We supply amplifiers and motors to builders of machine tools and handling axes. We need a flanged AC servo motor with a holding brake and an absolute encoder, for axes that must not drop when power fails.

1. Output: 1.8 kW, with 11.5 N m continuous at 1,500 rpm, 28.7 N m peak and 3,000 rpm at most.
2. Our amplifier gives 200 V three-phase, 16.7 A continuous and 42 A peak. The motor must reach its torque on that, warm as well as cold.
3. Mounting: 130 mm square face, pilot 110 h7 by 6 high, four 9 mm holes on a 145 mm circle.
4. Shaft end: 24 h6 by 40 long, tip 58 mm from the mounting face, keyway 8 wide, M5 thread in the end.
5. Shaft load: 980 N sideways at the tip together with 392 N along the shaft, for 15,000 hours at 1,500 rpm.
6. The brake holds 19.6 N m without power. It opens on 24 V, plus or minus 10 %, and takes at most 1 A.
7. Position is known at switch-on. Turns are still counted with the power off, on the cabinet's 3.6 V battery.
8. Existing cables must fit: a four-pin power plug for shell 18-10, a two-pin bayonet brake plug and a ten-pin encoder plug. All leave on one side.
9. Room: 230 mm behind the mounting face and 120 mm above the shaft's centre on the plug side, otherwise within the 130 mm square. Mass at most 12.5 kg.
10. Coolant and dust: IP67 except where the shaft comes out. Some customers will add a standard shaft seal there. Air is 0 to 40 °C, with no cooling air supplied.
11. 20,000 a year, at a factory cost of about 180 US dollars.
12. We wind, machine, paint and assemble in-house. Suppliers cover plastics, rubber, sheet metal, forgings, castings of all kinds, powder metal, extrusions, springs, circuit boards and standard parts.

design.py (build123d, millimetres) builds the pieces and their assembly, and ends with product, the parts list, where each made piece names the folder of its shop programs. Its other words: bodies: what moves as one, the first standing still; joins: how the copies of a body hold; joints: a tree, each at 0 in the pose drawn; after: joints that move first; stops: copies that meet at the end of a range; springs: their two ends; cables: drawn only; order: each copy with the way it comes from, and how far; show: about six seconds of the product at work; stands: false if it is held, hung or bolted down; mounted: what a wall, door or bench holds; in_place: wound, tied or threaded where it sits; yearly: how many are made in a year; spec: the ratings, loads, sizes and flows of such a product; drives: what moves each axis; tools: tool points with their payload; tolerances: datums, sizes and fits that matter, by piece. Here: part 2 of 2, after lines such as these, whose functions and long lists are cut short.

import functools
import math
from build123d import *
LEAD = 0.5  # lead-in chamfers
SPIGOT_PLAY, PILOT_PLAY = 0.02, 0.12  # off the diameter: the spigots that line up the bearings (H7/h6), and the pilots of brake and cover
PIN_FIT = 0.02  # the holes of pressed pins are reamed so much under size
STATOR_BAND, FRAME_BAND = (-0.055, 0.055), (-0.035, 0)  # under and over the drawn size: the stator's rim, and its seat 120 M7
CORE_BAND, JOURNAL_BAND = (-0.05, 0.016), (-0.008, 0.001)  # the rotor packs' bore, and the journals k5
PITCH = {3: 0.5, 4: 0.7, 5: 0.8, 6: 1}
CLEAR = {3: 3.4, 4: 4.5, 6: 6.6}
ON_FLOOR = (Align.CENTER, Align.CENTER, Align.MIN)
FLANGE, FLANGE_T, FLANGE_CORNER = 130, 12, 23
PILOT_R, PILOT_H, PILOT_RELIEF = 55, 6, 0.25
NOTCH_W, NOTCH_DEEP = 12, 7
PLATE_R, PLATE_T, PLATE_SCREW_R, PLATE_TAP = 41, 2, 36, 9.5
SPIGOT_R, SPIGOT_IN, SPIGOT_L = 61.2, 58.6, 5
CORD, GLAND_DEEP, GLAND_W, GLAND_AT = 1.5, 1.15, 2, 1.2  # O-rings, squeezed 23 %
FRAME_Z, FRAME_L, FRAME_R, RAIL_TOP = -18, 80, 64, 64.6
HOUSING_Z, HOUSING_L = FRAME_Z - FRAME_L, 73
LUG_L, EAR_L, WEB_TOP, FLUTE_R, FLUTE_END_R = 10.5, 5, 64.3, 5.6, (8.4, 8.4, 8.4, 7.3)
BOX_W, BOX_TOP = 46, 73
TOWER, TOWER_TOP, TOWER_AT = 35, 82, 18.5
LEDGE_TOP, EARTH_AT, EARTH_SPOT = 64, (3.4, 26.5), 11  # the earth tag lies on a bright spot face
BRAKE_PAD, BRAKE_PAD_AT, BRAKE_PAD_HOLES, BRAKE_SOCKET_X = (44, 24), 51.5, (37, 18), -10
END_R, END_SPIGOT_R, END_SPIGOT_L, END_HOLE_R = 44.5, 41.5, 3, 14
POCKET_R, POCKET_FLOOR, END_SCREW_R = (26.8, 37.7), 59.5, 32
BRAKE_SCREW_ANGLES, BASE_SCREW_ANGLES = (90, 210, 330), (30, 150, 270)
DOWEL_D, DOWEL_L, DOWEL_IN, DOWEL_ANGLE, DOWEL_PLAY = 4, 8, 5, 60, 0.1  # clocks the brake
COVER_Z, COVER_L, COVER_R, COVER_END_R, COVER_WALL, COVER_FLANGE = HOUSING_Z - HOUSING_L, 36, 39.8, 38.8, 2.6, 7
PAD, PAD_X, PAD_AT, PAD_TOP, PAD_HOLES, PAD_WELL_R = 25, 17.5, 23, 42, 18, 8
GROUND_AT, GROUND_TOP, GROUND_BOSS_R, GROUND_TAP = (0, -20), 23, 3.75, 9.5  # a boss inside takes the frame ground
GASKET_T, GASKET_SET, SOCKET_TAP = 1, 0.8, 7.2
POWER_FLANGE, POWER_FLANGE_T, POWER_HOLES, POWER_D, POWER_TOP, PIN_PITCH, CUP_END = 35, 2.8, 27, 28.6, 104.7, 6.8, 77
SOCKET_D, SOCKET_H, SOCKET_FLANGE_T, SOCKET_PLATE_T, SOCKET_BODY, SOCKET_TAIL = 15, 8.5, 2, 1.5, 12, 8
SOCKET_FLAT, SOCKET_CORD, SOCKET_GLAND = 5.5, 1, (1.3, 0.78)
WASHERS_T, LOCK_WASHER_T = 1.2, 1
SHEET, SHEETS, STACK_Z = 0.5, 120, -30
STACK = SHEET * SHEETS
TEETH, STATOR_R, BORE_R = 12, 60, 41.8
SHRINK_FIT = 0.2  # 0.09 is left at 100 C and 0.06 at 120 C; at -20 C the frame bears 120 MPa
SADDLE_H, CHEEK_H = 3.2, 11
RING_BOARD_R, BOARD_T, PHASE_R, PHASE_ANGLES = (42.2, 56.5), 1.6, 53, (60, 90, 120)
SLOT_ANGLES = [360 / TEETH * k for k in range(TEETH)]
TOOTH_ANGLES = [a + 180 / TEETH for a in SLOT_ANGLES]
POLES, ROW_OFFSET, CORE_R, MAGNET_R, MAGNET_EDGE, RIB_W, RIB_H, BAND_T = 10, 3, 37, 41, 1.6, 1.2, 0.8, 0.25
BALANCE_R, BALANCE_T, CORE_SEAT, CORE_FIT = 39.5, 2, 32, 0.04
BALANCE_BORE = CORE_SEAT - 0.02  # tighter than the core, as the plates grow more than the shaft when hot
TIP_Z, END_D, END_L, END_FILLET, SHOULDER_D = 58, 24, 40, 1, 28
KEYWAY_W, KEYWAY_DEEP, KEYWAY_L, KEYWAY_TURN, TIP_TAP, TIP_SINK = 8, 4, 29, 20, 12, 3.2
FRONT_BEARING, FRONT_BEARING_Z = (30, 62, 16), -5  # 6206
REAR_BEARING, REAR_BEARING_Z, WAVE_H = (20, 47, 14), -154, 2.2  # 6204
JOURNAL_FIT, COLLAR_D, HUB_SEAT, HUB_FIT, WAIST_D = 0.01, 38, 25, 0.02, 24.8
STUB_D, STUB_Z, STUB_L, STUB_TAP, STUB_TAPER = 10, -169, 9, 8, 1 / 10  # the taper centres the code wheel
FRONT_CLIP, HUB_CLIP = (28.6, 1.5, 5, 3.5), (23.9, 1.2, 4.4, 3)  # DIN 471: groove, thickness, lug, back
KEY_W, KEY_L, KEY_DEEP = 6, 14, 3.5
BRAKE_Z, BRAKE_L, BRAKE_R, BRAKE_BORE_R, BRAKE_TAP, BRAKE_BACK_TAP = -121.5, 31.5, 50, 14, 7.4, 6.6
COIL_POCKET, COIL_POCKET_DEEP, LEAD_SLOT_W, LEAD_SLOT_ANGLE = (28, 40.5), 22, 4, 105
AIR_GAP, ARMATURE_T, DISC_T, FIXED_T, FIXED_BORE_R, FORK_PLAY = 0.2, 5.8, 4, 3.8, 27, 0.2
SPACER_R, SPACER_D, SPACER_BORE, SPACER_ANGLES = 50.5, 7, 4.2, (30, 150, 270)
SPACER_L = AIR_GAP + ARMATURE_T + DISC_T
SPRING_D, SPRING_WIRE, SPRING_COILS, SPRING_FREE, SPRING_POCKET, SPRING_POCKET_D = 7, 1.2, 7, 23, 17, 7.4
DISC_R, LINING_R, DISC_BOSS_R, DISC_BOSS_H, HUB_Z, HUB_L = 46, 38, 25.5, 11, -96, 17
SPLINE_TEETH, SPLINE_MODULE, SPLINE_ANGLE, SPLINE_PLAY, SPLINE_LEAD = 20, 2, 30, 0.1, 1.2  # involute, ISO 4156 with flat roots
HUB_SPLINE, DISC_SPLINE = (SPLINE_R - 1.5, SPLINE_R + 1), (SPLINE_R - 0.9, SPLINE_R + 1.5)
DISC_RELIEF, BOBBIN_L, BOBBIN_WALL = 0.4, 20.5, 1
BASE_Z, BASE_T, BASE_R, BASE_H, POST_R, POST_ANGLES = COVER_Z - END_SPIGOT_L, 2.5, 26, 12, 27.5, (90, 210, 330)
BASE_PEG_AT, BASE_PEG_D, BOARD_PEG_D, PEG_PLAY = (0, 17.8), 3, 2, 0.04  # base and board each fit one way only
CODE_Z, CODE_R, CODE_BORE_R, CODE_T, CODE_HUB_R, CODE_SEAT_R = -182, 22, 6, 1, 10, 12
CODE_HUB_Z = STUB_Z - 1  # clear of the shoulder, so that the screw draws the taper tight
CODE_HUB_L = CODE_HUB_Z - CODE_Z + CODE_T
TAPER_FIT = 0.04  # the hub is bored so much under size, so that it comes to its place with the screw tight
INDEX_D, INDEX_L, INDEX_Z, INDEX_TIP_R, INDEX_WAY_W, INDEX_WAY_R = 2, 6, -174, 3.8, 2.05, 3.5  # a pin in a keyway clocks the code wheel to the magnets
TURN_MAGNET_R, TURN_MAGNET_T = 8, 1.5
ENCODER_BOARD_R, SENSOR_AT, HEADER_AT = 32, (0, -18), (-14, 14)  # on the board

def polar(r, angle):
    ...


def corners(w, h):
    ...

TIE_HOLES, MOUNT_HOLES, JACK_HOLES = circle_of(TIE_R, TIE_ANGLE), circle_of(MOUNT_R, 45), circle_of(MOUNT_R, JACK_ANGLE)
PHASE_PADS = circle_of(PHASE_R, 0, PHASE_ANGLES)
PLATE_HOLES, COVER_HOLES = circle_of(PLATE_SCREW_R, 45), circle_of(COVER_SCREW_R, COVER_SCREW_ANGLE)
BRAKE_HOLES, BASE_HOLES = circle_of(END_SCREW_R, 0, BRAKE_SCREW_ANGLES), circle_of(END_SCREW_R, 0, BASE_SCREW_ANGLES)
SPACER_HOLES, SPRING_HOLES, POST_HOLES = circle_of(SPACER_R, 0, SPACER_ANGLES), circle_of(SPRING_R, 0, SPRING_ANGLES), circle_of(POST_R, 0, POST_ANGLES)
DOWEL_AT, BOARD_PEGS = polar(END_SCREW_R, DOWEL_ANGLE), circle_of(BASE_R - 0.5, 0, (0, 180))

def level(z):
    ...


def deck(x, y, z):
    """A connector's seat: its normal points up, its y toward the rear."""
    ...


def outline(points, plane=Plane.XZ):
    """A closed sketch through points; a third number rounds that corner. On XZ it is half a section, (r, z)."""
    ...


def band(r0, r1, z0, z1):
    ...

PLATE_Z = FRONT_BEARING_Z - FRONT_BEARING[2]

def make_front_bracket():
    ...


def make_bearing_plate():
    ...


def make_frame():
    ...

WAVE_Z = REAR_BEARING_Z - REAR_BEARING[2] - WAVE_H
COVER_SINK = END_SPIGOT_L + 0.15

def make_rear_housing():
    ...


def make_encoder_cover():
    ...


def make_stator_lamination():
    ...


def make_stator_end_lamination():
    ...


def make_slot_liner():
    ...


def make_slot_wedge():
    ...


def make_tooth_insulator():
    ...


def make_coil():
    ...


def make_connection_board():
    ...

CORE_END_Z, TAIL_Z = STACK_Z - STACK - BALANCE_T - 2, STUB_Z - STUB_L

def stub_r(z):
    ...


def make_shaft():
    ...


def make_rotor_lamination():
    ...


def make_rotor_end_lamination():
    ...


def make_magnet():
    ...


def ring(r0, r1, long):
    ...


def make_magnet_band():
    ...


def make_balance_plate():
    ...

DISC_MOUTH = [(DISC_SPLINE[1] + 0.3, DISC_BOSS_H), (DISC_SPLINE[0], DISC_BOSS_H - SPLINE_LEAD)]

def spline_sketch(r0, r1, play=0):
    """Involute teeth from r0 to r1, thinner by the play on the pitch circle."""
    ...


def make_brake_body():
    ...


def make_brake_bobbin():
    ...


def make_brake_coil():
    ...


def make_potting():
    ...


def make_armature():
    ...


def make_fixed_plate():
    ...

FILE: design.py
def disc_moulding(stock=0):
    low, high, web, bore = -stock, DISC_T + stock, DISC_T - DISC_RELIEF, DISC_SPLINE[0] - 0.3
    with BuildPart() as disc:
        revolve(outline([(bore, DISC_RELIEF), (LINING_R - DISC_RELIEF, DISC_RELIEF), (LINING_R + stock, low), (DISC_R, low), (DISC_R - 0.1, high), (LINING_R + stock, high),
                         (LINING_R - DISC_RELIEF, web), (DISC_BOSS_R, web, 1), (DISC_BOSS_R - 0.2, DISC_BOSS_H), (bore - 0.2, DISC_BOSS_H)]), Axis.Z)
    return disc.part


def make_friction_disc():
    with BuildPart() as disc:
        add(disc_moulding())
        revolve(outline([(0, DISC_BOSS_H), *DISC_MOUTH, (0, DISC_MOUTH[1][1])]), Axis.Z, mode=Mode.SUBTRACT)
        extrude(spline_sketch(*DISC_SPLINE), DISC_BOSS_H, mode=Mode.SUBTRACT)
    return disc.part


def brake_hub_sketch(bore):
    with BuildSketch() as sketch:
        add(spline_sketch(*HUB_SPLINE, SPLINE_PLAY))
        Circle(bore / 2, mode=Mode.SUBTRACT)
        Rectangle(KEY_W, HUB_SEAT / 2 + 2.8, align=(Align.CENTER, Align.MIN), mode=Mode.SUBTRACT)  # 6 JS9
    return sketch.sketch


def make_brake_hub(bore=HUB_SEAT):
    with BuildPart() as hub:
        extrude(brake_hub_sketch(bore), HUB_L)
        revolve(outline([(0, HUB_L), (HUB_SEAT / 2 + LEAD, HUB_L), (0, HUB_L - HUB_SEAT / 2 - LEAD)]), Axis.Z, mode=Mode.SUBTRACT)
        revolve(outline([(HUB_SPLINE[0] + 0.3, 0), (HUB_SPLINE[1] + 0.3, 0), (HUB_SPLINE[1] + 0.3, SPLINE_LEAD)]), Axis.Z, mode=Mode.SUBTRACT)
    return hub.part


def make_spacer():
    return ring(SPACER_BORE / 2, SPACER_D / 2, SPACER_L)


def make_brake_spring():
    return ring(SPRING_D / 2 - SPRING_WIRE, SPRING_D / 2, SPRING_POCKET + AIR_GAP)


# Encoder; these pieces face the rear with their +Z

CODE_NOSE, CODE_FLOOR, CODE_SINK_D = CODE_HUB_L + TURN_MAGNET_T, CODE_HUB_Z - TAIL_Z + 0.8, 8.2
CODE_HUB_LINE = [(CODE_HUB_R, 0), (CODE_HUB_R, STUB_L), (CODE_SEAT_R, STUB_L), (CODE_SEAT_R, CODE_HUB_L - CODE_T),
                 (CODE_BORE_R - 0.15, CODE_HUB_L - CODE_T), (CODE_BORE_R - 0.15, CODE_NOSE)]  # the disc is centred optically within its play, its zero over the pin
CODE_HUB_BORE = [(stub_r(CODE_HUB_Z) + LEAD, 0), *[(stub_r(CODE_HUB_Z - z) - TAPER_FIT / 2, z) for z in (LEAD, CODE_FLOOR)], (CLEAR[4] / 2, CODE_FLOOR)]


def make_encoder_hub():
    with BuildPart() as hub:
        revolve(outline([*CODE_HUB_LINE, (CLEAR[4] / 2, CODE_NOSE), *CODE_HUB_BORE[::-1]]), Axis.Z)
        with Locations((0, 0, CODE_NOSE)):
            Hole(CODE_SINK_D / 2, TURN_MAGNET_T)
        with Locations(deck(0, 0, CODE_HUB_Z - INDEX_Z)):
            Cylinder((INDEX_D - PIN_FIT) / 2, CODE_SEAT_R, align=ON_FLOOR, mode=Mode.SUBTRACT)
    return hub.part


def make_turn_magnet():
    return ring(CODE_BORE_R, TURN_MAGNET_R, TURN_MAGNET_T)


def peg(hole, long):
    r = (hole - PEG_PLAY) / 2
    with BuildPart() as part:
        revolve(outline([(0, 0), (r, 0), (r - 0.02, long - 0.4), (r - 0.3, long), (0, long)]), Axis.Z)
    return part.part


def make_code_disc():
    return ring(CODE_BORE_R, CODE_R, CODE_T)


def make_encoder_base():
    r = END_HOLE_R - 0.05
    with BuildPart() as base:
        revolve(outline([(r - 1.8, -2.5), (r - LEAD, -2.5), (r - 0.04, -2), (r, 0), (BASE_R, 0), (BASE_R - 0.2, BASE_H - 0.3), (BASE_R - 1.9, BASE_H - 0.3),
                         (BASE_R - 2.1, BASE_T, 0.8), (r - 1.7, BASE_T)]), Axis.Z)
        with BuildSketch():
            with PolarLocations(END_SCREW_R - 4, 3, BASE_SCREW_ANGLES[0]):
                SlotCenterToCenter(8, 7.5)
        extrude(amount=BASE_T, taper=1.5)
        with BuildSketch():
            with Locations(*POST_HOLES):
                Circle(2.8)
            with Locations(*BOARD_PEGS):
                Circle(1.8)
        extrude(amount=BASE_H, taper=1)
        with Locations(*[(x, y, BASE_H) for x, y in BOARD_PEGS]):
            add(peg(BOARD_PEG_D, BOARD_T + 0.6))
        with Locations(Location((*BASE_PEG_AT, 0), (180, 0, 0))):
            add(peg(BASE_PEG_D, 2))
        with BuildSketch(level(BASE_H)):
            with Locations(*POST_HOLES):
                Circle(0.9)
        extrude(amount=-7, taper=0.5, mode=Mode.SUBTRACT)
        with BuildSketch():  # the posts' feet are cored
            with Locations(*POST_HOLES):
                Circle(1.2)
        extrude(amount=3.5, taper=1, mode=Mode.SUBTRACT)
        with Locations(*BASE_HOLES):
            Hole(CLEAR[3] / 2)
    return base.part


def make_encoder_board():
    with BuildPart() as board:
        with BuildSketch():
            Circle(ENCODER_BOARD_R)
            with Locations(*POST_HOLES):
                Circle(1.25, mode=Mode.SUBTRACT)
            with Locations(*BOARD_PEGS):
                Circle(BOARD_PEG_D / 2, mode=Mode.SUBTRACT)
        extrude(amount=BOARD_T)
    return board.part


def make_sensor():
    with BuildPart() as chip:
        Box(4, 4, 1, align=ON_FLOOR)
    return chip.part


def make_header():
    with BuildPart() as header:
        with Locations((0, 0.4, 0)):
            Box(10.75, 4.05, 4.25, align=ON_FLOOR)
        with Locations((0, 1.4, 0.6)):
            Box(8.8, 4, 3, align=ON_FLOOR, mode=Mode.SUBTRACT)
    return header.part


def make_plug():
    with BuildPart() as plug:
        with Locations((0, 2.25, 0.6)):
            Box(8.8, 5.7, 3, align=ON_FLOOR)
        with Locations((0, 3.9, 3.6)):  # latch and key
            Box(4, 2.4, 1, align=ON_FLOOR)
    return plug.part


# Connectors and their gaskets

def seat_plate(size, holes, window, thick, at=(0, 0)):
    with BuildPart() as plate:
        with BuildSketch():
            RectangleRounded(*size, 2.5)
            with Locations(*corners(*holes)):
                Circle(1.6, mode=Mode.SUBTRACT)
            with Locations(at):
                if window[0] > window[1]:
                    SlotOverall(*window, mode=Mode.SUBTRACT)
                else:
                    Circle(window[0] / 2, mode=Mode.SUBTRACT)
        extrude(amount=thick)
    return plate.part


def make_power_gasket():
    return seat_plate((POWER_FLANGE,) * 2, (POWER_HOLES,) * 2, (26, 26), GASKET_T)


def make_brake_gasket():
    return seat_plate(BRAKE_PAD, BRAKE_PAD_HOLES, (38, 17), GASKET_T)


def make_encoder_gasket():
    return seat_plate((PAD, PAD), (PAD_HOLES,) * 2, (2 * PAD_WELL_R,) * 2, GASKET_T)


def make_connector_plate():
    with BuildPart() as plate:
        add(seat_plate(BRAKE_PAD, BRAKE_PAD_HOLES, (SOCKET_BODY + 0.2,) * 2, SOCKET_PLATE_T, (BRAKE_SOCKET_X, 0)))
        with Locations((BRAKE_SOCKET_X + SOCKET_FLAT + 0.1, 0)):  # the flat takes the bayonet's twist
            Box(1, SOCKET_BODY, SOCKET_PLATE_T, align=(Align.MIN, Align.CENTER, Align.MIN))
    return plate.part


POWER_H = POWER_TOP - TOWER_TOP - GASKET_SET
BRAKE_PINS = [(-1.8, 0), (1.8, 0)]
ENCODER_PINS = [(x, y) for y, row in ((-2.2, (-2.2, 0, 2.2)), (0, (-3.3, -1.1, 1.1, 3.3)), (2.2, (-2.2, 0, 2.2))) for x in row]


def make_power_receptacle():
    r, pitch, first = POWER_D / 2, 25.4 / 18, 5.2
    crests = [p for k in range(10) for p in ((r - 0.75, first + k * pitch), (r, first + (k + 0.42) * pitch), (r, first + (k + 0.58) * pitch))]
    with BuildPart() as shell:
        add(seat_plate((POWER_FLANGE,) * 2, (POWER_HOLES,) * 2, (20, 20), POWER_FLANGE_T))
        revolve(outline([(0, -2.5), (11, -2.5), (11, 1), (r - 0.75, 1), *crests, (r - 0.75, first + 10 * pitch), (r - 0.75, POWER_H - 0.3), (r - 1.05, POWER_H),
                         (r - 1.9, POWER_H), (r - 1.9, 6), (0, 6)]), Axis.Z)
        with Locations((r - 2.2, 0, 6)):  # key
            Box(2, 1.8, POWER_H - 7.5, align=ON_FLOOR)
        with Locations(*corners(PIN_PITCH, PIN_PITCH)):
            Hole(1.2)
    return shell.part


@functools.cache
def make_power_contact():
    end = CUP_END - TOWER_TOP - GASKET_SET
    with BuildPart() as pin:
        revolve(outline([(0, end), (1.7, end), (1.7, -2.5), (1.2, -2.5), (1.2, POWER_H - 2.5, 1.1), (0, POWER_H - 2.5)]), Axis.Z)
    return pin.part


def bayonet_barrel(foot, pins):
    """Shell of size 10 on z = foot, with three ramps, its insert and its contacts."""
    r, top = SOCKET_D / 2, foot + SOCKET_H
    ramp = outline([(-5, top), (-1.5, top), (5, top - 4.5), (1.5, top - 4.5)], Plane.YZ)
    with BuildPart() as barrel:
        revolve(outline([(r - 1, top - 4.4), (r + 0.3, top - 3.8), (r + 0.3, top - 0.8), (r - 1, top - 0.4)]), Axis.Z)
        for angle in (90, 210, 330):
            extrude(Rot(Z=angle) * ramp, SOCKET_D, dir=(*polar(1, angle), 0), mode=Mode.SUBTRACT)
        revolve(outline([(0, -5), (SOCKET_BODY / 2, -5), (SOCKET_BODY / 2, 0), (r + 0.3, 0), (r + 0.3, foot + 1.6), (r - 0.5, foot + 1.6), (r - 0.5, top, 0.3), (r - 1.5, top), (r - 1.5, 1), (0, 1)]), Axis.Z)
        with BuildSketch(level(-SOCKET_TAIL)):
            with Locations(*pins):
                Circle(0.5)
        extrude(amount=SOCKET_TAIL + top - 3.5)
    return barrel.part


def make_brake_receptacle():
    with BuildPart() as receptacle:
        add(bayonet_barrel(0, BRAKE_PINS))
        revolve(band(SOCKET_BODY / 2, SOCKET_BODY / 2 + SOCKET_GLAND[0], 0, SOCKET_GLAND[1]), Axis.Z, mode=Mode.SUBTRACT)
        with Locations((SOCKET_FLAT, 0)):
            Box(1, SOCKET_BODY, SOCKET_TAIL, align=(Align.MIN, Align.CENTER, Align.MAX), mode=Mode.SUBTRACT)
    return receptacle.part


def make_encoder_receptacle():
    with BuildPart() as receptacle:
        add(seat_plate((PAD, PAD), (PAD_HOLES,) * 2, (SOCKET_D - 2,) * 2, SOCKET_FLANGE_T))
        add(bayonet_barrel(SOCKET_FLANGE_T, ENCODER_PINS))
    return receptacle.part


def make_panel_nut():
    with BuildPart() as nut:
        with BuildSketch():
            RegularPolygon(7, 6, major_radius=False)
            Circle(SOCKET_BODY / 2, mode=Mode.SUBTRACT)
        extrude(amount=2)
    return nut.part


TAG_T, TAG_BEND, TAG_BARREL = 0.8, 4.6, 6


def make_earth_terminal():
    with BuildPart() as terminal:
        with BuildSketch():
            Circle(3.75)
            Rectangle(TAG_BEND + 0.3, 3.4, align=(Align.MIN, Align.CENTER))
            Circle(2.15, mode=Mode.SUBTRACT)
        extrude(amount=TAG_T)
        with Locations(Location((TAG_BEND, 0, TAG_T / 2), (0, 45, 0))):
            Box(TAG_T, 3.2, 2.5, align=ON_FLOOR)
            with Locations((0, 0, 2)):
                Cylinder(1.8, TAG_BARREL - 2, align=ON_FLOOR)
    return terminal.part


GROUND_TAG_T, GROUND_TAG_EYE = 0.3, 10.5  # solder tag M3

def make_ground_tag():
    with BuildPart() as tag:
        with BuildSketch():
            Circle(2.75)
            with Locations((GROUND_TAG_EYE / 2, 0)):
                SlotCenterToCenter(GROUND_TAG_EYE, 3)
            Circle(1.6, mode=Mode.SUBTRACT)
            with Locations((GROUND_TAG_EYE, 0)):
                Circle(0.7, mode=Mode.SUBTRACT)
        extrude(amount=GROUND_TAG_T)
    return tag.part


# Standard parts

def shank(d, long):
    return [(0, -long), (d / 2 - 0.12 * d, -long), (d / 2, 0.12 * d - long), (d / 2, 0)]


def socket_screw(d, long, head, key):
    with BuildPart() as screw:
        revolve(outline([*shank(d, long), *head, (0, head[-1][1])]), Axis.Z)
        with BuildSketch(level(head[-1][1])):
            RegularPolygon(key / 2, 6, major_radius=False)
        extrude(amount=-0.55 * head[-1][1], mode=Mode.SUBTRACT)
    return screw.part


def make_cap_screw(d, long):
    r, key = {4: (3.5, 3), 6: (5, 5)}[d]
    return socket_screw(d, long, [(r, 0), (r, 0.9 * d), (r - 0.09 * d, d)], key)


def make_tie_screw():
    with BuildPart() as screw:
        add(make_cap_screw(6, 22))
        with BuildSketch(level(0.6)):  # straight knurl on the head
            with PolarLocations(5.1, 36, 5):
                RegularPolygon(0.3, 4)
        extrude(amount=6, mode=Mode.SUBTRACT)
    return screw.part


def make_dowel(d, long):
    with BuildPart() as dowel:
        Cylinder(d / 2, long, align=ON_FLOOR)
        chamfer(dowel.edges().filter_by(GeomType.CIRCLE), d / 10)
    return dowel.part


def make_button_screw(long):
    return socket_screw(4, long, [(3.8, 0), (3.8, 0.35), (3.1, 1.45, 2), (1.55, 2.2)], 2.5)


def make_pan_screw(d, long, washers=0):
    r, high = {2.2: (2.1, 1.8), 3: (2.8, 2.4), 4: (4, 3.1)}[d]
    plain, spring = ([(3.5, 0), (3.5, 0.5), (2.95, 0.5)], 2.95) if d == 3 else ([(3.8, 0)], 3.8)
    stack = [*plain, (spring, washers - 0.1), (r - 0.4, washers - 0.1), (r - 0.4, washers)] if washers else []
    with BuildPart() as screw:
        revolve(outline([*shank(d, long), *stack, (r, washers), (r, washers + high, 0.55 * high), (0, washers + high)]), Axis.Z)
        for plane in (Plane.XZ, Plane.YZ):  # cross recess
            extrude(outline([(-0.55 * r, washers + high), (-0.15 * r, washers + 0.35 * high), (0.15 * r, washers + 0.35 * high), (0.55 * r, washers + high)], plane), 0.11 * d, both=True, mode=Mode.SUBTRACT)
    return screw.part


def ball_path(bore, outside, wide, play=0):
    with BuildPart() as path:
        with Locations((0, 0, wide / 2)):
            Torus((bore + outside) / 4, 0.15 * (outside - bore) + play)
    return path.part


def make_inner_ring(bore, outside, wide):
    r0, r1 = bore / 2, bore / 2 + 0.16 * (outside - bore)
    with BuildPart() as inner:
        revolve(outline([(r0, 0, 1), (r1, 0), (r1, wide), (r0, wide, 1)]), Axis.Z)
        add(ball_path(bore, outside, wide, 0.02), mode=Mode.SUBTRACT)
    return inner.part


def make_outer_ring(bore, outside, wide):
    r0, lip, r1 = bore / 2 + 0.16 * (outside - bore) + 0.05, outside / 2 - 0.15 * (outside - bore), outside / 2
    with BuildPart() as outer:
        revolve(outline([(r0, 0.3), (lip, 0.3), (lip, 0), (r1, 0, 1), (r1, wide, 1), (lip, wide), (lip, wide - 0.3), (r0, wide - 0.3)]), Axis.Z)
        add(ball_path(bore, outside, wide))
    return outer.part


def make_circlip(groove, thick, lug, back):
    inner, gap, wide = groove / 2, 4.2, 4
    across = (gap + wide) / 2
    with BuildPart() as clip:
        with BuildSketch():
            with Locations((0, 0.2 * back)):
                Circle(inner + 0.8 * back)
            with Locations((-across, -0.6 * inner), (across, -0.6 * inner)):
                Rectangle(wide, inner + lug, align=(Align.CENTER, Align.MAX))
            Circle(inner + lug, mode=Mode.INTERSECT)
            Circle(inner, mode=Mode.SUBTRACT)
            Rectangle(gap, inner + 2 * lug, align=(Align.CENTER, Align.MAX), mode=Mode.SUBTRACT)
            down = math.sqrt((inner + lug - 2) ** 2 - across**2)
            with Locations((-across, -down), (across, -down)):
                Circle(1, mode=Mode.SUBTRACT)
        extrude(amount=thick)
    return clip.part


def make_wave_washer():
    thick = 0.6
    wave = (WAVE_H - thick) / 2
    rims = [Edge.make_spline([(*polar(r, a), wave + wave * math.cos(math.radians(3 * a))) for a in range(0, 360, 10)], periodic=True) for r in (19.6, 23.3)]
    with BuildPart() as washer:
        extrude(Face.make_surface_from_curves(*rims), amount=thick, dir=(0, 0, 1))
    return washer.part


def make_key():
    with BuildPart() as key:
        with BuildSketch():
            SlotOverall(KEY_L, KEY_W)
        extrude(amount=KEY_W)
        chamfer(key.faces().sort_by(Axis.Z)[0].edges() + key.faces().sort_by(Axis.Z)[-1].edges(), 0.3)
    return key.part


def make_o_ring(bore, cord=CORD):
    with BuildPart() as seal:
        Torus((bore + cord) / 2, cord / 2)
    return seal.part


# Places in the product: the shaft points to +x

MOTOR = Location(Plane((0, 0, FLANGE / 2), x_dir=(0, 1, 0), z_dir=(1, 0, 0)))
REARWARD = Rot(0, 180, 0)
ARMATURE_Z = BRAKE_Z + AIR_GAP
FIXED_Z = BRAKE_Z + SPACER_L
RING_BOARD_Z = STACK_Z - STACK - CHEEK_H
POWER_SEAT = MOTOR * Location(deck(0, TOWER_TOP, HOUSING_Z - TOWER_AT))
BRAKE_SEAT = MOTOR * Location(deck(0, BOX_TOP, HOUSING_Z - BRAKE_PAD_AT))
ENCODER_SEAT = MOTOR * Location(deck(PAD_X, PAD_TOP, COVER_Z - PAD_AT))
EARTH_SEAT = MOTOR * Location(deck(EARTH_AT[0], LEDGE_TOP, HOUSING_Z - EARTH_AT[1])) * Rot(Z=-90)
GROUND_SEAT = MOTOR * Pos(*GROUND_AT, COVER_Z - GROUND_TOP)
ENCODER_BOARD = MOTOR * Pos(0, 0, BASE_Z - BASE_H) * REARWARD
SQUEEZED = Pos(0, 0, (GASKET_SET - GASKET_T) / 2)


def at(z, xy=(0, 0), angle=0):
    return MOTOR * Pos(*xy, z) * Rot(Z=angle)


def on_shaft(z, angle=0):
    return at(z, angle=KEYWAY_TURN + angle)


if __name__ == "__main__":
    stator_lamination, rotor_lamination, rotor_end, wedge = make_stator_lamination(), make_rotor_lamination(), make_rotor_end_lamination(), make_slot_wedge()
    liner, insulator, coil, magnet, balance_plate = make_slot_liner(), make_tooth_insulator(), make_coil(), make_magnet(), make_balance_plate()
    spacer, spring, frame_seal = make_spacer(), make_brake_spring(), make_o_ring(120)
    tie_screw, spacer_screw, brake_screw, button_screw = make_tie_screw(), make_button_screw(20), make_cap_screw(4, 10), make_button_screw(10)
    cover_screw, connector_screw, base_screw, board_screw = make_pan_screw(4, 14), make_pan_screw(3, 10 - WASHERS_T, WASHERS_T), make_pan_screw(3, 8), make_pan_screw(2.2, 6.5)
    packs = [on_shaft(STACK_Z), on_shaft(STACK_Z - STACK) * REARWARD]
    assembly = Compound(children=[
        at(0) * make_front_bracket(),  # Front bracket-1
        at(FRAME_Z) * make_frame(),  # Frame-1
        at(HOUSING_Z) * make_rear_housing(),  # Rear housing-1
        at(COVER_Z) * make_encoder_cover(),  # Encoder cover-1
        *[at(-NOTCH_DEEP, p) * tie_screw for p in TIE_HOLES],  # Tie screw
        *[at(HOUSING_Z - LUG_L, p) * REARWARD * tie_screw for p in TIE_HOLES],  # Tie screw
        *[at(COVER_Z - COVER_FLANGE, p) * REARWARD * cover_screw for p in COVER_HOLES],  # Cover screw
        at(FRAME_Z - GLAND_AT - GLAND_W / 2) * frame_seal,  # Frame O-ring-1
        at(HOUSING_Z + GLAND_AT + GLAND_W / 2) * frame_seal,  # Frame O-ring-2
        at(COVER_Z - COVER_SINK + GLAND_DEEP / 2) * make_o_ring(79),  # Cover O-ring-1
        at(STACK_Z - SHEET) * make_stator_end_lamination(),  # Stator end lamination-1
        *[at(STACK_Z - SHEET * (k + 1)) * stator_lamination for k in range(1, SHEETS)],  # Stator lamination
        *[at(STACK_Z - STACK / 2, angle=a) * liner for a in SLOT_ANGLES],  # Slot liner
        *[at(STACK_Z - STACK / 2, angle=a) * wedge for a in SLOT_ANGLES],  # Slot wedge
        *[at(STACK_Z, angle=a) * insulator for a in TOOTH_ANGLES],  # Tooth insulator
        *[at(STACK_Z - STACK, angle=a) * Rot(X=180) * insulator for a in TOOTH_ANGLES],  # Tooth insulator
        *[at(STACK_Z - STACK / 2, angle=a) * coil for a in TOOTH_ANGLES[::2]],  # Stator coil
        *[at(STACK_Z - STACK / 2, angle=a) * coil for a in TOOTH_ANGLES[1::2]],  # Reversed stator coil
        at(RING_BOARD_Z) * REARWARD * make_connection_board(),  # Connection board-1
        on_shaft(0) * make_shaft(),  # Shaft-1
        *[pack * Pos(Z=-SHEET) * rotor_end for pack in packs],  # Rotor end lamination
        *[pack * Pos(Z=-SHEET * (k + 1)) * rotor_lamination for pack in packs for k in range(1, SHEETS // 2)],  # Rotor lamination
        *[on_shaft(STACK_Z - STACK / 2 * (row + 0.5), ROW_OFFSET * (row - 0.5) + 360 / POLES * k) * magnet for row in (0, 1) for k in range(POLES)],  # Magnet
        on_shaft(STACK_Z - STACK) * make_magnet_band(),  # Magnet band-1
        on_shaft(STACK_Z) * balance_plate,  # Balance plate-1
        on_shaft(STACK_Z - STACK - BALANCE_T) * balance_plate,  # Balance plate-2
        on_shaft(PLATE_Z) * make_inner_ring(*FRONT_BEARING),  # Front bearing inner ring-1
        at(PLATE_Z) * make_outer_ring(*FRONT_BEARING),  # Front bearing outer ring-1
        on_shaft(FRONT_BEARING_Z) * make_circlip(*FRONT_CLIP),  # Bearing circlip-1
        at(PLATE_Z - PLATE_T) * make_bearing_plate(),  # Bearing plate-1
        *[at(PLATE_Z - PLATE_T, p) * REARWARD * button_screw for p in PLATE_HOLES],  # Button screw
        on_shaft(WAVE_Z + WAVE_H) * make_inner_ring(*REAR_BEARING),  # Rear bearing inner ring-1
        at(WAVE_Z + WAVE_H) * make_outer_ring(*REAR_BEARING),  # Rear bearing outer ring-1
        at(WAVE_Z) * make_wave_washer(),  # Wave washer-1
        at(BRAKE_Z) * make_brake_body(),  # Brake body-1
        at(BRAKE_Z - BRAKE_L + DOWEL_IN - DOWEL_L, DOWEL_AT) * make_dowel(DOWEL_D, DOWEL_L),  # Brake dowel-1
        at(BRAKE_Z - COIL_POCKET_DEEP) * make_brake_bobbin(),  # Brake bobbin-1
        at(BRAKE_Z - COIL_POCKET_DEEP) * make_brake_coil(),  # Brake coil-1
        at(BRAKE_Z - COIL_POCKET_DEEP + BOBBIN_L) * make_potting(),  # Potting-1
        *[at(BRAKE_Z - SPRING_POCKET, p) * spring for p in SPRING_HOLES],  # Brake spring
        *[at(BRAKE_Z, p) * spacer for p in SPACER_HOLES],  # Spacer
        at(ARMATURE_Z) * make_armature(),  # Armature-1
        on_shaft(ARMATURE_Z + ARMATURE_T) * make_friction_disc(),  # Friction disc-1
        at(FIXED_Z) * make_fixed_plate(),  # Fixed plate-1
        *[at(FIXED_Z + FIXED_T, p) * spacer_screw for p in SPACER_HOLES],  # Spacer screw
        *[at(HOUSING_Z - POCKET_FLOOR, p) * REARWARD * brake_screw for p in BRAKE_HOLES],  # Brake screw
        on_shaft(HUB_Z - HUB_L) * make_brake_hub(),  # Brake hub-1
        on_shaft(HUB_Z - HUB_L / 2) * Location(deck(0, HUB_SEAT / 2 - KEY_DEEP, 0)) * Rot(Z=90) * make_key(),  # Hub key-1
        on_shaft(HUB_Z - HUB_L - HUB_CLIP[1]) * make_circlip(*HUB_CLIP),  # Hub circlip-1
        at(BASE_Z) * REARWARD * make_encoder_base(),  # Encoder base-1
        *[at(BASE_Z - BASE_T, p) * REARWARD * base_screw for p in BASE_HOLES],  # Base screw
        on_shaft(CODE_HUB_Z) * REARWARD * make_encoder_hub(),  # Encoder hub-1
        on_shaft(INDEX_Z) * Location(deck(0, INDEX_TIP_R, 0)) * make_dowel(INDEX_D, INDEX_L),  # Index pin-1
        on_shaft(CODE_Z) * REARWARD * make_code_disc(),  # Code disc-1
        on_shaft(CODE_Z - CODE_T) * REARWARD * make_turn_magnet(),  # Turn magnet-1
        on_shaft(CODE_HUB_Z - CODE_HUB_L) * REARWARD * button_screw,  # Button screw-5
        ENCODER_BOARD * make_encoder_board(),  # Encoder board-1
        ENCODER_BOARD * Pos(*SENSOR_AT) * REARWARD * make_sensor(),  # Optical sensor-1
        ENCODER_BOARD * Pos(*HEADER_AT, BOARD_T) * make_header(),  # Encoder header-1
        ENCODER_BOARD * Pos(*HEADER_AT, BOARD_T) * make_plug(),  # Encoder plug-1
        *[ENCODER_BOARD * Pos(*p, BOARD_T) * board_screw for p in POST_HOLES],  # Board screw
        POWER_SEAT * SQUEEZED * make_power_gasket(),  # Power gasket-1
        POWER_SEAT * Pos(0, 0, GASKET_SET) * make_power_receptacle(),  # Power receptacle-1
        *[POWER_SEAT * Pos(*p, GASKET_SET) * make_power_contact() for p in corners(PIN_PITCH, PIN_PITCH)],  # Power contact
        EARTH_SEAT * make_earth_terminal(),  # Earth terminal-1
        EARTH_SEAT * Pos(0, 0, TAG_T) * make_pan_screw(4, 8 - LOCK_WASHER_T, LOCK_WASHER_T),  # Earth screw-1
        BRAKE_SEAT * SQUEEZED * make_brake_gasket(),  # Brake gasket-1
        BRAKE_SEAT * Pos(0, 0, GASKET_SET) * make_connector_plate(),  # Connector plate-1
        BRAKE_SEAT * Pos(BRAKE_SOCKET_X, 0, GASKET_SET + SOCKET_PLATE_T) * make_brake_receptacle(),  # Brake receptacle-1
        BRAKE_SEAT * Pos(BRAKE_SOCKET_X, 0, GASKET_SET + SOCKET_PLATE_T + SOCKET_GLAND[1] / 2) * make_o_ring(SOCKET_BODY, SOCKET_CORD),  # Receptacle O-ring-1
        BRAKE_SEAT * Pos(BRAKE_SOCKET_X, 0, GASKET_SET) * REARWARD * make_panel_nut(),  # Panel nut-1
        ENCODER_SEAT * SQUEEZED * make_encoder_gasket(),  # Encoder gasket-1
        ENCODER_SEAT * Pos(0, 0, GASKET_SET) * make_encoder_receptacle(),  # Encoder receptacle-1
        *[POWER_SEAT * Pos(*p, GASKET_SET + POWER_FLANGE_T) * connector_screw for p in corners(POWER_HOLES, POWER_HOLES)],  # Connector screw
        *[BRAKE_SEAT * Pos(*p, GASKET_SET + SOCKET_PLATE_T) * connector_screw for p in corners(*BRAKE_PAD_HOLES)],  # Connector screw
        *[ENCODER_SEAT * Pos(*p, GASKET_SET + SOCKET_FLANGE_T) * connector_screw for p in corners(PAD_HOLES, PAD_HOLES)],  # Connector screw
        GROUND_SEAT * make_ground_tag(),  # Ground tag-1
        GROUND_SEAT * Pos(0, 0, GROUND_TAG_T) * connector_screw,  # Connector screw-13
    ])


def copies(name, last, first=1):
    return [f"{name}-{k}" for k in range(first, last + 1)]


def spot(x, y, z):
    """A point given about the motor's axis, in the product's frame."""
    return [z, x, y + FLANGE / 2]


def lead(d, colour, *way):
    """A wire along corners that are given about the motor's axis, each rounded with three diameters."""
    with BuildLine() as line:
        FilletPolyline(*way, radius=3 * d)
    runs = line.wire().order_edges()
    stations = [(run @ t, run % t) for run in runs for t in ((0, 0.5) if run.length > 2 * d else (0,))] + [(runs[-1] @ 1, runs[-1] % 1)]
    return {"d": d, "finish": f"{colour} plastic", "through": [["frame", spot(*p), [heading.Z, heading.X, heading.Y]] for p, heading in stations]}


def power_lead(colour, start, loop, pin):
    """To the solder cup of a pin, which it meets from below: (x, y of the last corner, z from the receptacle's middle)."""
    x, y, z = pin
    return lead(2.2, colour, start, *loop, (x, y, POWER_Z + z), (x, CUP_END, POWER_Z + z))


def phase_lead(colour, pad, aft, loop, pin):
    return power_lead(colour, (*pad, RING_BOARD_Z - BOARD_T), [(*pad, aft), *loop], pin)


def brake_lead(x, side):
    """Out through the slot in the outer pole, round the well, and up to its pin."""
    z0, z1, tail = BRAKE_Z - COIL_POCKET_DEEP + 2.5, HOUSING_Z - BRAKE_PAD_AT, BOX_TOP + GASKET_SET + SOCKET_PLATE_T - SOCKET_TAIL
    return lead(1.2, "yellow", (*polar(COIL_POCKET[1] - 0.8, LEAD_SLOT_ANGLE - 1.2 * side), z0), (*polar(54 - side, LEAD_SLOT_ANGLE - side), z0),
                (12 + side, 54 - side, z1 + 5), (12 + side, 62 + side, z1 - 1), (x, 62 + side, z1), (x, tail, z1))


def encoder_tail(pin):
    x, y = ENCODER_PINS[pin - 1]
    return PAD_X + x, PAD_TOP + GASKET_SET - SOCKET_TAIL, COVER_Z - PAD_AT - y


def encoder_lead(k, colour, pin, early):
    """From the plug, in a loop behind the board, to its pin; a lead that crosses others leaves the loop early."""
    x, y, z = -HEADER_AT[0] + 1.25 * (k - 2.5), HEADER_AT[1] + 5.1, BASE_Z - BASE_H - BOARD_T - 2.1
    px, tail, pz = encoder_tail(pin)
    loop = [(x, y + up, z - aft) for up, aft in ((0, 0), (3, 0), (3, 5.5), (-33, 5.5), (-33, 11.5), (4 - early, 11.5))]
    return lead(0.8, colour, *loop, (px, tail - 4 - early, pz), (px, tail, pz))


def ground_lead(pin):
    """From the eye of its tag, in a loop along the cover's end wall, to its pin."""
    x, y, aft = GROUND_AT[0] + GROUND_TAG_EYE, GROUND_AT[1], COVER_Z - COVER_L + COVER_WALL + 2
    px, tail, pz = encoder_tail(pin)
    loop = [(x, y, aft), (x, y - 5.5, aft), (px, y - 5.5, aft), (px, tail - 12, aft)]
    return lead(0.8, "green", (x, y, COVER_Z - GROUND_TOP), *loop, (px, tail - 4, pz), (px, tail, pz))


def made(name, material, finish, **more):
    return {name: {"folder": name.lower().replace(" ", "_"), "material": material, "finish": finish, **more}}


def bought(name, what, material, finish, grams, **more):
    return {name: {"bought": what, "material": material, "finish": finish, "grams": grams, **more}}


def fits(*seats):
    """Round faces about a piece's axis that are held to a band, each (radius, z, band)."""
    return {"features": [{"at": [r, 0, z], "size": size} for r, z, size in seats]}


def put(names, way, travel):
    return {"put": [names] if isinstance(names, str) else names, "from": way, "travel": travel}


def stacked(name, sheets, way):
    """A pack as it grows in the die's choke, one sheet a stroke; it is handled as one part from then on."""
    return {"group": name, "steps": [{"put": sheets[:1]}, *[put(sheet, way, 2) for sheet in sheets[1:]]]}


FRONT, REAR, ABOVE = [1, 0, 0], [-1, 0, 0], [0, 0, 1]
BLACK = "#0b0b0d gloss paint"
STATOR_PACK = ["Stator end lamination-1", *copies("Stator lamination", SHEETS - 1)]
ROTOR_PACKS = [["Rotor end lamination-1", *copies("Rotor lamination", SHEETS // 2 - 1)], ["Rotor end lamination-2", *copies("Rotor lamination", SHEETS - 2, SHEETS // 2)]]
ROTOR_STACK = ROTOR_PACKS[0] + ROTOR_PACKS[1]
KEY_SIDE = [0, *polar(1, 90 + KEYWAY_TURN)]
MAGNETS = copies("Magnet", 2 * POLES)  # north and south in turn
COILS = [f"{name}-{k + 1}" for k in range(TEETH // 2) for name in ("Stator coil", "Reversed stator coil")]
POWER_SOCKET = "box-mount power connector receptacle CE05-2A18-10PD (MS3102 shell), IP67, 4 pins, 500 V 23 A"
BEARING_6206 = "deep-groove ball bearing 6206-2RS, 30 x 62 x 16"
BOARD_PLUG = "JST GH 6-way keyed connector, header SM06B-GHS-TB with plug GHR-06V-S, 50 V 1 A"
PLUG_WAYS = (("red", 4, 0), ("black", 9, 0), ("orange", 6, 1), ("brown", 5, 3), ("blue", 1, 4), ("white", 2, 2))  # colour, receptacle pin, early turn
GROUND_PIN = 10
PIN, POWER_Z = PIN_PITCH / 2, HOUSING_Z - TOWER_AT
LAND_R, LAND_AT = SPIGOT_R - SPIGOT_PLAY / 2, SPIGOT_L - 2 * LEAD  # where the spigots are gauged
TAG_RISE = TAG_BARREL * math.sqrt(0.5)
TAG_END = (EARTH_AT[0], LEDGE_TOP + TAG_T / 2 + TAG_RISE, HOUSING_Z - EARTH_AT[1] + TAG_BEND + TAG_RISE)

product = {
    "name": "AC servo motor, 130 mm flange, 1.8 kW, with holding brake and encoder",
    "yearly": 20000,
    "pieces": {
        **made("Front bracket", "aluminium A380", "aluminium", inside=BLACK),  # painted black all over, then face, pilot and seal bore are turned bright
        **made("Frame", "aluminium 6063-T6", BLACK),
        **made("Rear housing", "aluminium A380", BLACK),
        **made("Encoder cover", "aluminium A380", BLACK),
        **made("Shaft", "steel C45", "bright steel"),
        **made("Stator lamination", "electrical steel M400-50A", "grey steel"),
        **made("Rotor lamination", "electrical steel M400-50A", "grey steel"),
        **made("Stator end lamination", "electrical steel M400-50A", "grey steel"),
        **made("Rotor end lamination", "electrical steel M400-50A", "grey steel"),
        **made("Slot liner", "PET", "#efe9d8 plastic"),  # a class F laminate of this film between aramid papers
        **made("Slot wedge", "PPSU", "#d9b46a plastic"),
        **made("Tooth insulator", "PPS-GF40", "#e6dcc0 plastic"),
        **made("Connection board", "FR4", "green"),
        **made("Balance plate", "stainless steel 304", "stainless steel"),
        **made("Bearing plate", "steel DC01", "zinc steel"),
        **made("Brake body", "sintered steel", "blackened steel"),  # a carbon-free, soft magnetic grade
        **made("Brake bobbin", "PBT-GF30 V0", "#e6dcc0 plastic"),
        **made("Brake spring", "spring steel", "spring steel"),
        **made("Spacer", "free-cutting steel 11SMnPb30", "bright steel"),
        **made("Armature", "mild steel S235", "zinc steel"),
        **made("Fixed plate", "mild steel S235", "zinc steel"),
        **made("Friction disc", "bakelite", "#5a4028 plastic"),  # a phenolic friction compound
        **made("Brake hub", "sintered steel", "grey steel"),
        **made("Encoder base", "PBT-GF30", "black plastic"),
        **made("Encoder hub", "aluminium 6061-T6", "aluminium"),
        **made("Encoder board", "FR4", "green"),
        **made("Connector plate", "steel DC01", BLACK),
        **made("Power gasket", "rubber NBR", "black rubber"),
        **made("Brake gasket", "rubber NBR", "black rubber"),
        **made("Encoder gasket", "rubber NBR", "black rubber"),
        # 72 turns in series give 0.70 N m an ampere: 11.7 N m at 16.7 A, and 128 V between the lines at 3000 rpm.
        **bought("Stator coil", "enamelled copper winding wire 1.1 mm (1.19 overall), class F, 36 turns clockwise", "copper", "copper", 53),
        **bought("Reversed stator coil", "enamelled copper winding wire 1.1 mm (1.19 overall), class F, 36 turns anticlockwise", "copper", "copper", 53),
        **bought("Brake coil", "enamelled copper winding wire 0.4 mm, 990 turns, 24 V 19.5 W", "copper", "copper", 240),
        **bought("Magnet", "sintered NdFeB arc magnet N42SH, 22 x 29.5 x 4, nickel plated", "NdFeB", "nickel", 18),
        **bought("Magnet band", "resin-impregnated glass banding tape, 0.25 mm", "glass fibre", "#d8cf9a plastic", 7),
        **bought("Potting", "epoxy potting resin, class F", "epoxy resin", "#30302c plastic", 5),
        **bought("Code disc", "reflective encoder code disc, chrome on glass, 44 x 12 x 1", "glass", "chrome", 3.5),
        **bought("Turn magnet", "NdFeB ring magnet N35SH, 16 x 12 x 1.5, magnetised across its diameter", "NdFeB", "nickel", 1),
        **bought("Optical sensor", "reflective absolute encoder sensor chip with LED, QFN 4 x 4, 3.3 V 25 mA", "epoxy", "black plastic", 0.1),
        **bought("Encoder header", BOARD_PLUG, "PA6", "#e8e0c8 plastic", 0.2),
        **bought("Encoder plug", BOARD_PLUG, "PA6", "white plastic", 0.2),
        **bought("Power receptacle", POWER_SOCKET, "aluminium shell, resin insert", "#141416 paint", 28),
        **bought("Power contact", POWER_SOCKET, "brass", "silver", 1.1),
        **bought("Brake receptacle", "bayonet connector receptacle, shell size 10, IP67, 2 pins, jam nut M12x1, 200 V 3 A", "zinc shell, resin insert", "#141416 paint", 7,
                 threads=[{"male": True, "d": SOCKET_BODY, "pitch": 1, "from": [0, 0, 0], "to": [0, 0, -5]}]),
        **bought("Encoder receptacle", "bayonet connector receptacle CM10-R10P, 10 pins, square flange, 200 V 3 A", "zinc shell, resin insert", "#141416 paint", 13),
        **bought("Panel nut", "thin panel nut M12x1, hexagon 14, 2 thick, brass", "brass", "nickel", 1.1,
                 threads=[{"male": False, "d": SOCKET_BODY, "pitch": 1, "from": [0, 0, 0], "to": [0, 0, 2]}]),
        **bought("Earth terminal", "crimp ring terminal M4, 2.5 mm2, angled 45 deg", "copper", "tinned", 0.7),
        **bought("Ground tag", "solder tag M3, straight", "brass, tinned", "tinned", 0.1),
        **bought("Connector screw", "cross-recessed pan head screw M3x10 with captive spring and plain washers (SEMS, JIS B 1188)", "steel", "nickel", 1.1,
                 threads=[{"male": True, "d": 3, "pitch": PITCH[3], "from": [0, 0, 0], "to": [0, 0, WASHERS_T - 10]}]),
        **bought("Front bearing inner ring", BEARING_6206, "bearing steel 100Cr6", "bright steel", 60),
        **bought("Front bearing outer ring", BEARING_6206, "bearing steel 100Cr6", "bright steel", 140),
        **bought("Bearing circlip", "shaft circlip DIN 471 30 x 1.5, groove 28.6 x 1.6", "spring steel", "blackened spring steel", 3.2, flexible=True),
        **bought("Hub circlip", "shaft circlip DIN 471 25 x 1.2, groove 23.9 x 1.3", "spring steel", "blackened spring steel", 1.8, flexible=True),
        **bought("Wave washer", "wave spring washer for bearing 6204, 46.6 x 39.2 x 0.6, 90 N", "spring steel", "bright steel", 2.3, flexible=True),
        **bought("Hub key", "parallel key DIN6885 A 6 x 6 x 14, steel C45", "steel C45", "bright steel", 3.6),
        "Brake dowel": {"bought": "ISO2338 4x8"},
        "Index pin": {"bought": "ISO2338 2x6"},
        "Rear bearing inner ring": {"bought": "BEARING 6204"},
        "Rear bearing outer ring": {"bought": "BEARING 6204"},
        "Frame O-ring": {"bought": "ORING 120x1.5", "material": "rubber FKM"},
        "Cover O-ring": {"bought": "ORING 79x1.5"},
        "Receptacle O-ring": {"bought": "ORING 12x1"},
        "Tie screw": {"bought": "ISO4762 M6x22", "finish": "zinc steel"},
        "Cover screw": {"bought": "ISO7045 M4x14", "finish": "zinc steel"},
        "Button screw": {"bought": "ISO7380 M4x10"},
        "Spacer screw": {"bought": "ISO7380 M4x20"},
        "Brake screw": {"bought": "ISO4762 M4x10"},
        "Base screw": {"bought": "ISO7045 M3x8"},
        "Board screw": {"bought": "TAPPING 2.2x6.5"},
        **bought("Earth screw", "cross-recessed pan head screw M4x8 with captive toothed lock washer (SEMS, JIS B 1188)", "steel", "nickel", 1.6,
                 threads=[{"male": True, "d": 4, "pitch": PITCH[4], "from": [0, 0, 0], "to": [0, 0, LOCK_WASHER_T - 8]}]),
    },
    "bodies": {
        "frame": ["Front bracket-1"],
        "rotor": ["Shaft-1", *ROTOR_STACK, *MAGNETS, "Magnet band-1", *copies("Balance plate", 2), "Front bearing inner ring-1", "Rear bearing inner ring-1", "Bearing circlip-1",
                  "Brake hub-1", "Hub key-1", "Hub circlip-1", "Friction disc-1", "Encoder hub-1", "Index pin-1", "Code disc-1", "Turn magnet-1", "Button screw-5"],  # the friction disc also floats along its hub
        "armature": ["Armature-1"],
    },
    "joins": [
        *[[a, b, "crimp"] for pack in (STATOR_PACK, *ROTOR_PACKS) for a, b in zip(pack, pack[1:])],  # the dimples, clinched in the die
        *[[sheet, "Frame-1", "press"] for sheet in STATOR_PACK],  # the warm frame shrinks on
        *[[sheet, "Shaft-1", "press"] for sheet in ROTOR_STACK],
        *[[name, "Shaft-1", "press"] for name in (*copies("Balance plate", 2), "Front bearing inner ring-1", "Rear bearing inner ring-1", "Brake hub-1")],
        ["Brake dowel-1", "Brake body-1", "press"],
        ["Index pin-1", "Encoder hub-1", "press"],
        *[[name, ROTOR_PACKS[k // POLES][SHEETS // 4], "glue"] for k, name in enumerate(MAGNETS)],  # to all sheets under it
        *[["Magnet band-1", name, "glue"] for name in MAGNETS],
        *[[COILS[k % TEETH], f"{name}-{k + 1}", "glue"] for name, count in (("Tooth insulator", 2 * TEETH), ("Slot liner", TEETH)) for k in range(count)],  # the dip varnish
        *[[*pair, "glue"] for pair in zip(copies("Slot wedge", TEETH), copies("Slot liner", TEETH))],
        *[[name, "Connection board-1", "solder"] for name in COILS],
        ["Brake coil-1", "Brake bobbin-1", "linked"],
        ["Potting-1", "Brake body-1", "glue"],
        ["Potting-1", "Brake bobbin-1", "glue"],
        ["Code disc-1", "Encoder hub-1", "glue"],
        ["Turn magnet-1", "Encoder hub-1", "glue"],
        ["Button screw-5", "Shaft-1", "glue"],  # this and the other machine screws inside are thread-locked
        *[[screw, seat, "glue"] for name, count, seat in (("Button screw", 4, "Front bracket-1"), ("Spacer screw", 3, "Brake body-1"), ("Brake screw", 3, "Brake body-1"),
                                                          ("Base screw", 3, "Rear housing-1")) for screw in copies(name, count)],
        ["Optical sensor-1", "Encoder board-1", "solder"],
        ["Encoder header-1", "Encoder board-1", "solder"],
    ],

    "tolerances": {
        **{name: fits((STATOR_R + SHRINK_FIT / 2, SHEET / 2, STATOR_BAND)) for name in ("Stator lamination", "Stator end lamination")},
        **{name: fits((CORE_SEAT / 2, SHEET / 2, CORE_BAND)) for name in ("Rotor lamination", "Rotor end lamination")},
        "Frame": fits((STATOR_R, -FRAME_L / 2, FRAME_BAND), (SPIGOT_R, -LAND_AT, "H7"), (SPIGOT_R, LAND_AT - FRAME_L, "H7")),
        "Front bracket": fits((PILOT_R, PILOT_H / 2, "h7"), (LAND_R, FRAME_Z - LAND_AT, "h6")),
        "Rear housing": fits((LAND_R, LAND_AT, "h6")),
        "Shaft": fits((END_D / 2, TIP_Z - END_L / 2, "h6"),
                      *[((bore + JOURNAL_FIT) / 2, z - wide / 2, JOURNAL_BAND) for (bore, _, wide), z in ((FRONT_BEARING, FRONT_BEARING_Z), (REAR_BEARING, REAR_BEARING_Z))]),
        "Balance plate": fits((BALANCE_BORE / 2, BALANCE_T / 2, "JS7")),
    },
    "joints": [
        {"name": "shaft", "type": "hinge", "on": "frame", "moves": "rotor", "at": spot(0, 0, 0), "axis": FRONT, "after": {"brake": AIR_GAP}},
        # The springs close the brake and its coil opens it; the shaft's drive names it as its brake
        {"name": "brake", "type": "slide", "on": "frame", "moves": "armature", "at": spot(0, 0, ARMATURE_Z), "axis": REAR, "range": [0, AIR_GAP]},
    ],
    "stops": [
        {"joint": "brake", "at": 0, "between": ["Armature-1", "Friction disc-1"]},
        {"joint": "brake", "at": AIR_GAP, "between": ["Armature-1", "Brake body-1"]},
    ],
    "springs": [{"copy": f"Brake spring-{k + 1}", "from": ["frame", spot(*p, BRAKE_Z - SPRING_POCKET)], "to": ["armature", spot(*p, ARMATURE_Z)]} for k, p in enumerate(SPRING_HOLES)],
    "drives": [
        {"joint": "shaft", "by": ["Stator coil-1", "Magnet-1"], "rated": 11.5, "peak": 28.7, "speed": 18000, "brake": True},
    ],
    "tools": [{"on": "Shaft-1", "at": spot(0, 0, TIP_Z), "payload_kg": 100}],
    # Supplies, all from the amplifier's cabinet, which also holds the fuses, the overload cut-out, the stop circuit, the brake relay and the battery:
    #   200 V three-phase, 16.7 A rated, 42 A peak: power receptacle A, B, C - three leads of 2 mm2 - connection board - twelve coils in star
    #   protective earth: power receptacle D - lead of 2 mm2 - earth screw in the rear housing
    #   24 V, 0.82 A, from the brake relay: brake receptacle - two leads of 0.3 mm2 - brake coil
    #   5 V, 0.1 A, 3.6 V battery (10 uA, and only while the 5 V is off) and the serial pair: encoder receptacle - six leads of 0.08 mm2 - keyed plug - encoder board
    #     its pins, as the amplifier's cable has them: 1 PS, 2 /PS, 4 5 V, 9 0 V, 6 battery plus, 5 battery minus
    #   frame ground for the cable's screen: encoder receptacle 10 - lead of 0.08 mm2 - tag in the encoder cover
    # Every lead has a loop, so that its receptacle lifts out for soldering, and the cover comes off far enough to reach the plug.
    "cables": [
        phase_lead("red", PHASE_PADS[0], -129, [(12.3, 51.6, -129), (13.7, 55.4, -112.6)], (PIN, 74.8, PIN)),
        phase_lead("white", PHASE_PADS[1], -128.6, [(-13.6, 53, -129.2), (-13.5, 55.4, -109)], (-PIN, 72.6, PIN)),
        phase_lead("blue", PHASE_PADS[2], -108.2, [(-35.5, 36.6, -111.7), (-38.5, 38.6, -123.8), (-28.6, 47, -123.3), (-9, 49.9, -111), (-12.9, 66, -119.1)], (-PIN, 71.3, -PIN)),
        power_lead("green", TAG_END, [(TAG_END[0], TAG_END[1] + 2.6, TAG_END[2] + 2.6), (-1.5, 72.3, -108.2), (-12.4, 76.5, -106.2), (-13.4, 76.6, -121.3), (-9.4, 72, -127.7),
                                      (0, 68.6, -123.7)], (PIN, 74.3, -PIN)),
        *[brake_lead(BRAKE_SOCKET_X + x, side) for (x, _), side in zip(BRAKE_PINS, (-1, 1))],
        *[encoder_lead(k, *way) for k, way in enumerate(PLUG_WAYS)],
        ground_lead(GROUND_PIN),
    ],
    "order": [
        {"put": ["Front bracket-1"]},
        put(["Front bearing outer ring-1", "Front bearing inner ring-1"], REAR, 30),
        put("Bearing plate-1", REAR, 15),
        put(copies("Button screw", 4), REAR, 20),
        put("Frame O-ring-1", REAR, 15),
        stacked("stator pack", STATOR_PACK, REAR),
        {"group": "stator", "steps": [
            {"put": ["@stator pack"]},
            put(copies("Slot liner", TEETH), REAR, 65),
            put(copies("Tooth insulator", TEETH), FRONT, 10),
            put(copies("Tooth insulator", 2 * TEETH, TEETH + 1), REAR, 10),
            {"put": COILS, "in_place": "wound"},
            put(copies("Slot wedge", TEETH), REAR, 75),
            put("Connection board-1", REAR, 10),
            # Warmed to 200 C, the frame has 0.3 of play. It stretches as it cools, so its spigot seats get their last cut
            # after this step, true to the stator's bore; then the phase leads are soldered in.
            put("Frame-1", FRONT, 90),
        ]},
        put("@stator", REAR, 170),
        put(copies("Tie screw", 4), FRONT, 35),
        {"group": "brake", "steps": [
            {"put": ["Brake bobbin-1"]},
            {"put": ["Brake coil-1"], "in_place": "wound"},
            put("Brake body-1", REAR, 25),
            {"put": ["Potting-1"], "in_place": "poured"},
            put("Brake dowel-1", REAR, 10),
            put(copies("Brake spring", len(SPRING_HOLES)), FRONT, 25),
            put(copies("Spacer", 3), FRONT, 10),
            put("Armature-1", FRONT, 15),
            put("Friction disc-1", FRONT, 15),  # centred and clocked on a splined mandrel, until the springs clamp it
            put("Fixed plate-1", FRONT, 10),
            put(copies("Spacer screw", 3), FRONT, 25),
        ]},
        stacked("front pack", ROTOR_PACKS[0], REAR),
        stacked("rear pack", ROTOR_PACKS[1], FRONT),
        {"group": "rotor", "steps": [
            {"put": ["Shaft-1"]},
            put("Balance plate-1", REAR, 160),
            put("@front pack", REAR, 160),
            put(MAGNETS[:POLES], REAR, 160),
            put("@rear pack", REAR, 130),
            put(MAGNETS[POLES:], REAR, 130),
            put("Balance plate-2", REAR, 100),
            {"put": ["Magnet band-1"], "in_place": "wound"},
            put("Hub key-1", KEY_SIDE, 40),
            put("Brake hub-1", REAR, 90),
            put("Hub circlip-1", REAR, 75),
            put("@brake", REAR, 80),  # slides onto the spline of the balanced rotor
            put(["Rear bearing outer ring-1", "Rear bearing inner ring-1"], REAR, 30),  # pressed by its inner ring, the shaft's tip on the anvil; it keeps the brake captive
        ]},
        {"group": "brake socket", "steps": [{"put": ["Connector plate-1"]}, put("Receptacle O-ring-1", ABOVE, 5), put("Brake receptacle-1", ABOVE, 15), put("Panel nut-1", [0, 0, -1], 15)]},
        {"group": "housing", "steps": [
            {"put": ["Rear housing-1"]},
            put("Frame O-ring-2", FRONT, 15),
            put("Wave washer-1", FRONT, 85),
            put("@rotor", FRONT, 90),  # bearing and brake pilot slide in, and the braked shaft is turned until the dowel enters
            put(copies("Brake screw", 3), REAR, 35),
            put("Brake gasket-1", ABOVE, 40),
            put("@brake socket", ABOVE, 45),  # the brake is wired and tried before the motor is closed
            put(copies("Connector screw", 8, 5), ABOVE, 45),
            put("Earth terminal-1", ABOVE, 30),
            put("Earth screw-1", ABOVE, 35),
        ]},
        # The phase leads are drawn up the open tower, and the shaft runs in between centres, so that the magnets keep off the stator.
        # A ram through the end hole bears on its last shoulder, and a sleeve through the seal bore backs the front bearing's inner ring.
        put("@housing", REAR, 170),
        put("Bearing circlip-1", FRONT, 70),
        put(copies("Tie screw", 8, 5), REAR, 90),
        put("Power gasket-1", ABOVE, 10),
        put(["Power receptacle-1", *copies("Power contact", 4)], ABOVE, 15),
        put(copies("Connector screw", 4), ABOVE, 45),
        put("Encoder base-1", REAR, 15),
        put(copies("Base screw", 3), REAR, 25),
        {"group": "code wheel", "steps": [{"put": ["Encoder hub-1"]}, put("Index pin-1", KEY_SIDE, 10), put("Code disc-1", REAR, 10), put("Turn magnet-1", REAR, 10)]},
        put("@code wheel", REAR, 25),
        put("Button screw-5", REAR, 20),
        {"group": "reader", "steps": [{"put": ["Encoder board-1"]}, put("Optical sensor-1", FRONT, 10), put(["Encoder header-1", "Encoder plug-1"], REAR, 10)]},
        put("@reader", REAR, 15),
        put(copies("Board screw", 3), REAR, 15),  # then the motor is driven with its brake open, and the angle of its back voltage is stored in the encoder
        put("Cover O-ring-1", REAR, 30),
        {"group": "cover", "steps": [{"put": ["Encoder cover-1"]}, put("Ground tag-1", FRONT, 30), put("Connector screw-13", FRONT, 40)]},
        put("@cover", REAR, 35),
        put(copies("Cover screw", 4), REAR, 50),
        put("Encoder gasket-1", ABOVE, 15),
        put("Encoder receptacle-1", ABOVE, 20),
        put(copies("Connector screw", 12, 9), ABOVE, 25),
    ],
    "show": [
        {"move": {"brake": AIR_GAP}, "seconds": 0.5},
        {"move": {"shaft": 90}, "seconds": 0.8},
        {"move": {"shaft": -90}, "seconds": 1},
        {"move": {"shaft": 1080}, "seconds": 3.2},
        {"move": {"brake": 0}, "seconds": 0.5},
    ],
    "stands": False,
    "mounted": ["Front bracket-1"],
    "spec": {
        "size": [265, 130, 170], "grams": 11000, "volts": 200, "watts": 1800, "ip": 67,  # except at the shaft, which only the bearing seals
        "mates": [["Front bracket-1", "PCD 145"]],
        "loads": [{"on": "Shaft-1", "newtons": 980, "way": [0, 0, -1], "at": spot(0, 0, TIP_Z)}, {"on": "Shaft-1", "newtons": 392, "way": REAR, "at": spot(0, 0, TIP_Z)},
                  {"joint": "shaft", "newton_metres": 28.7}],
    },
}
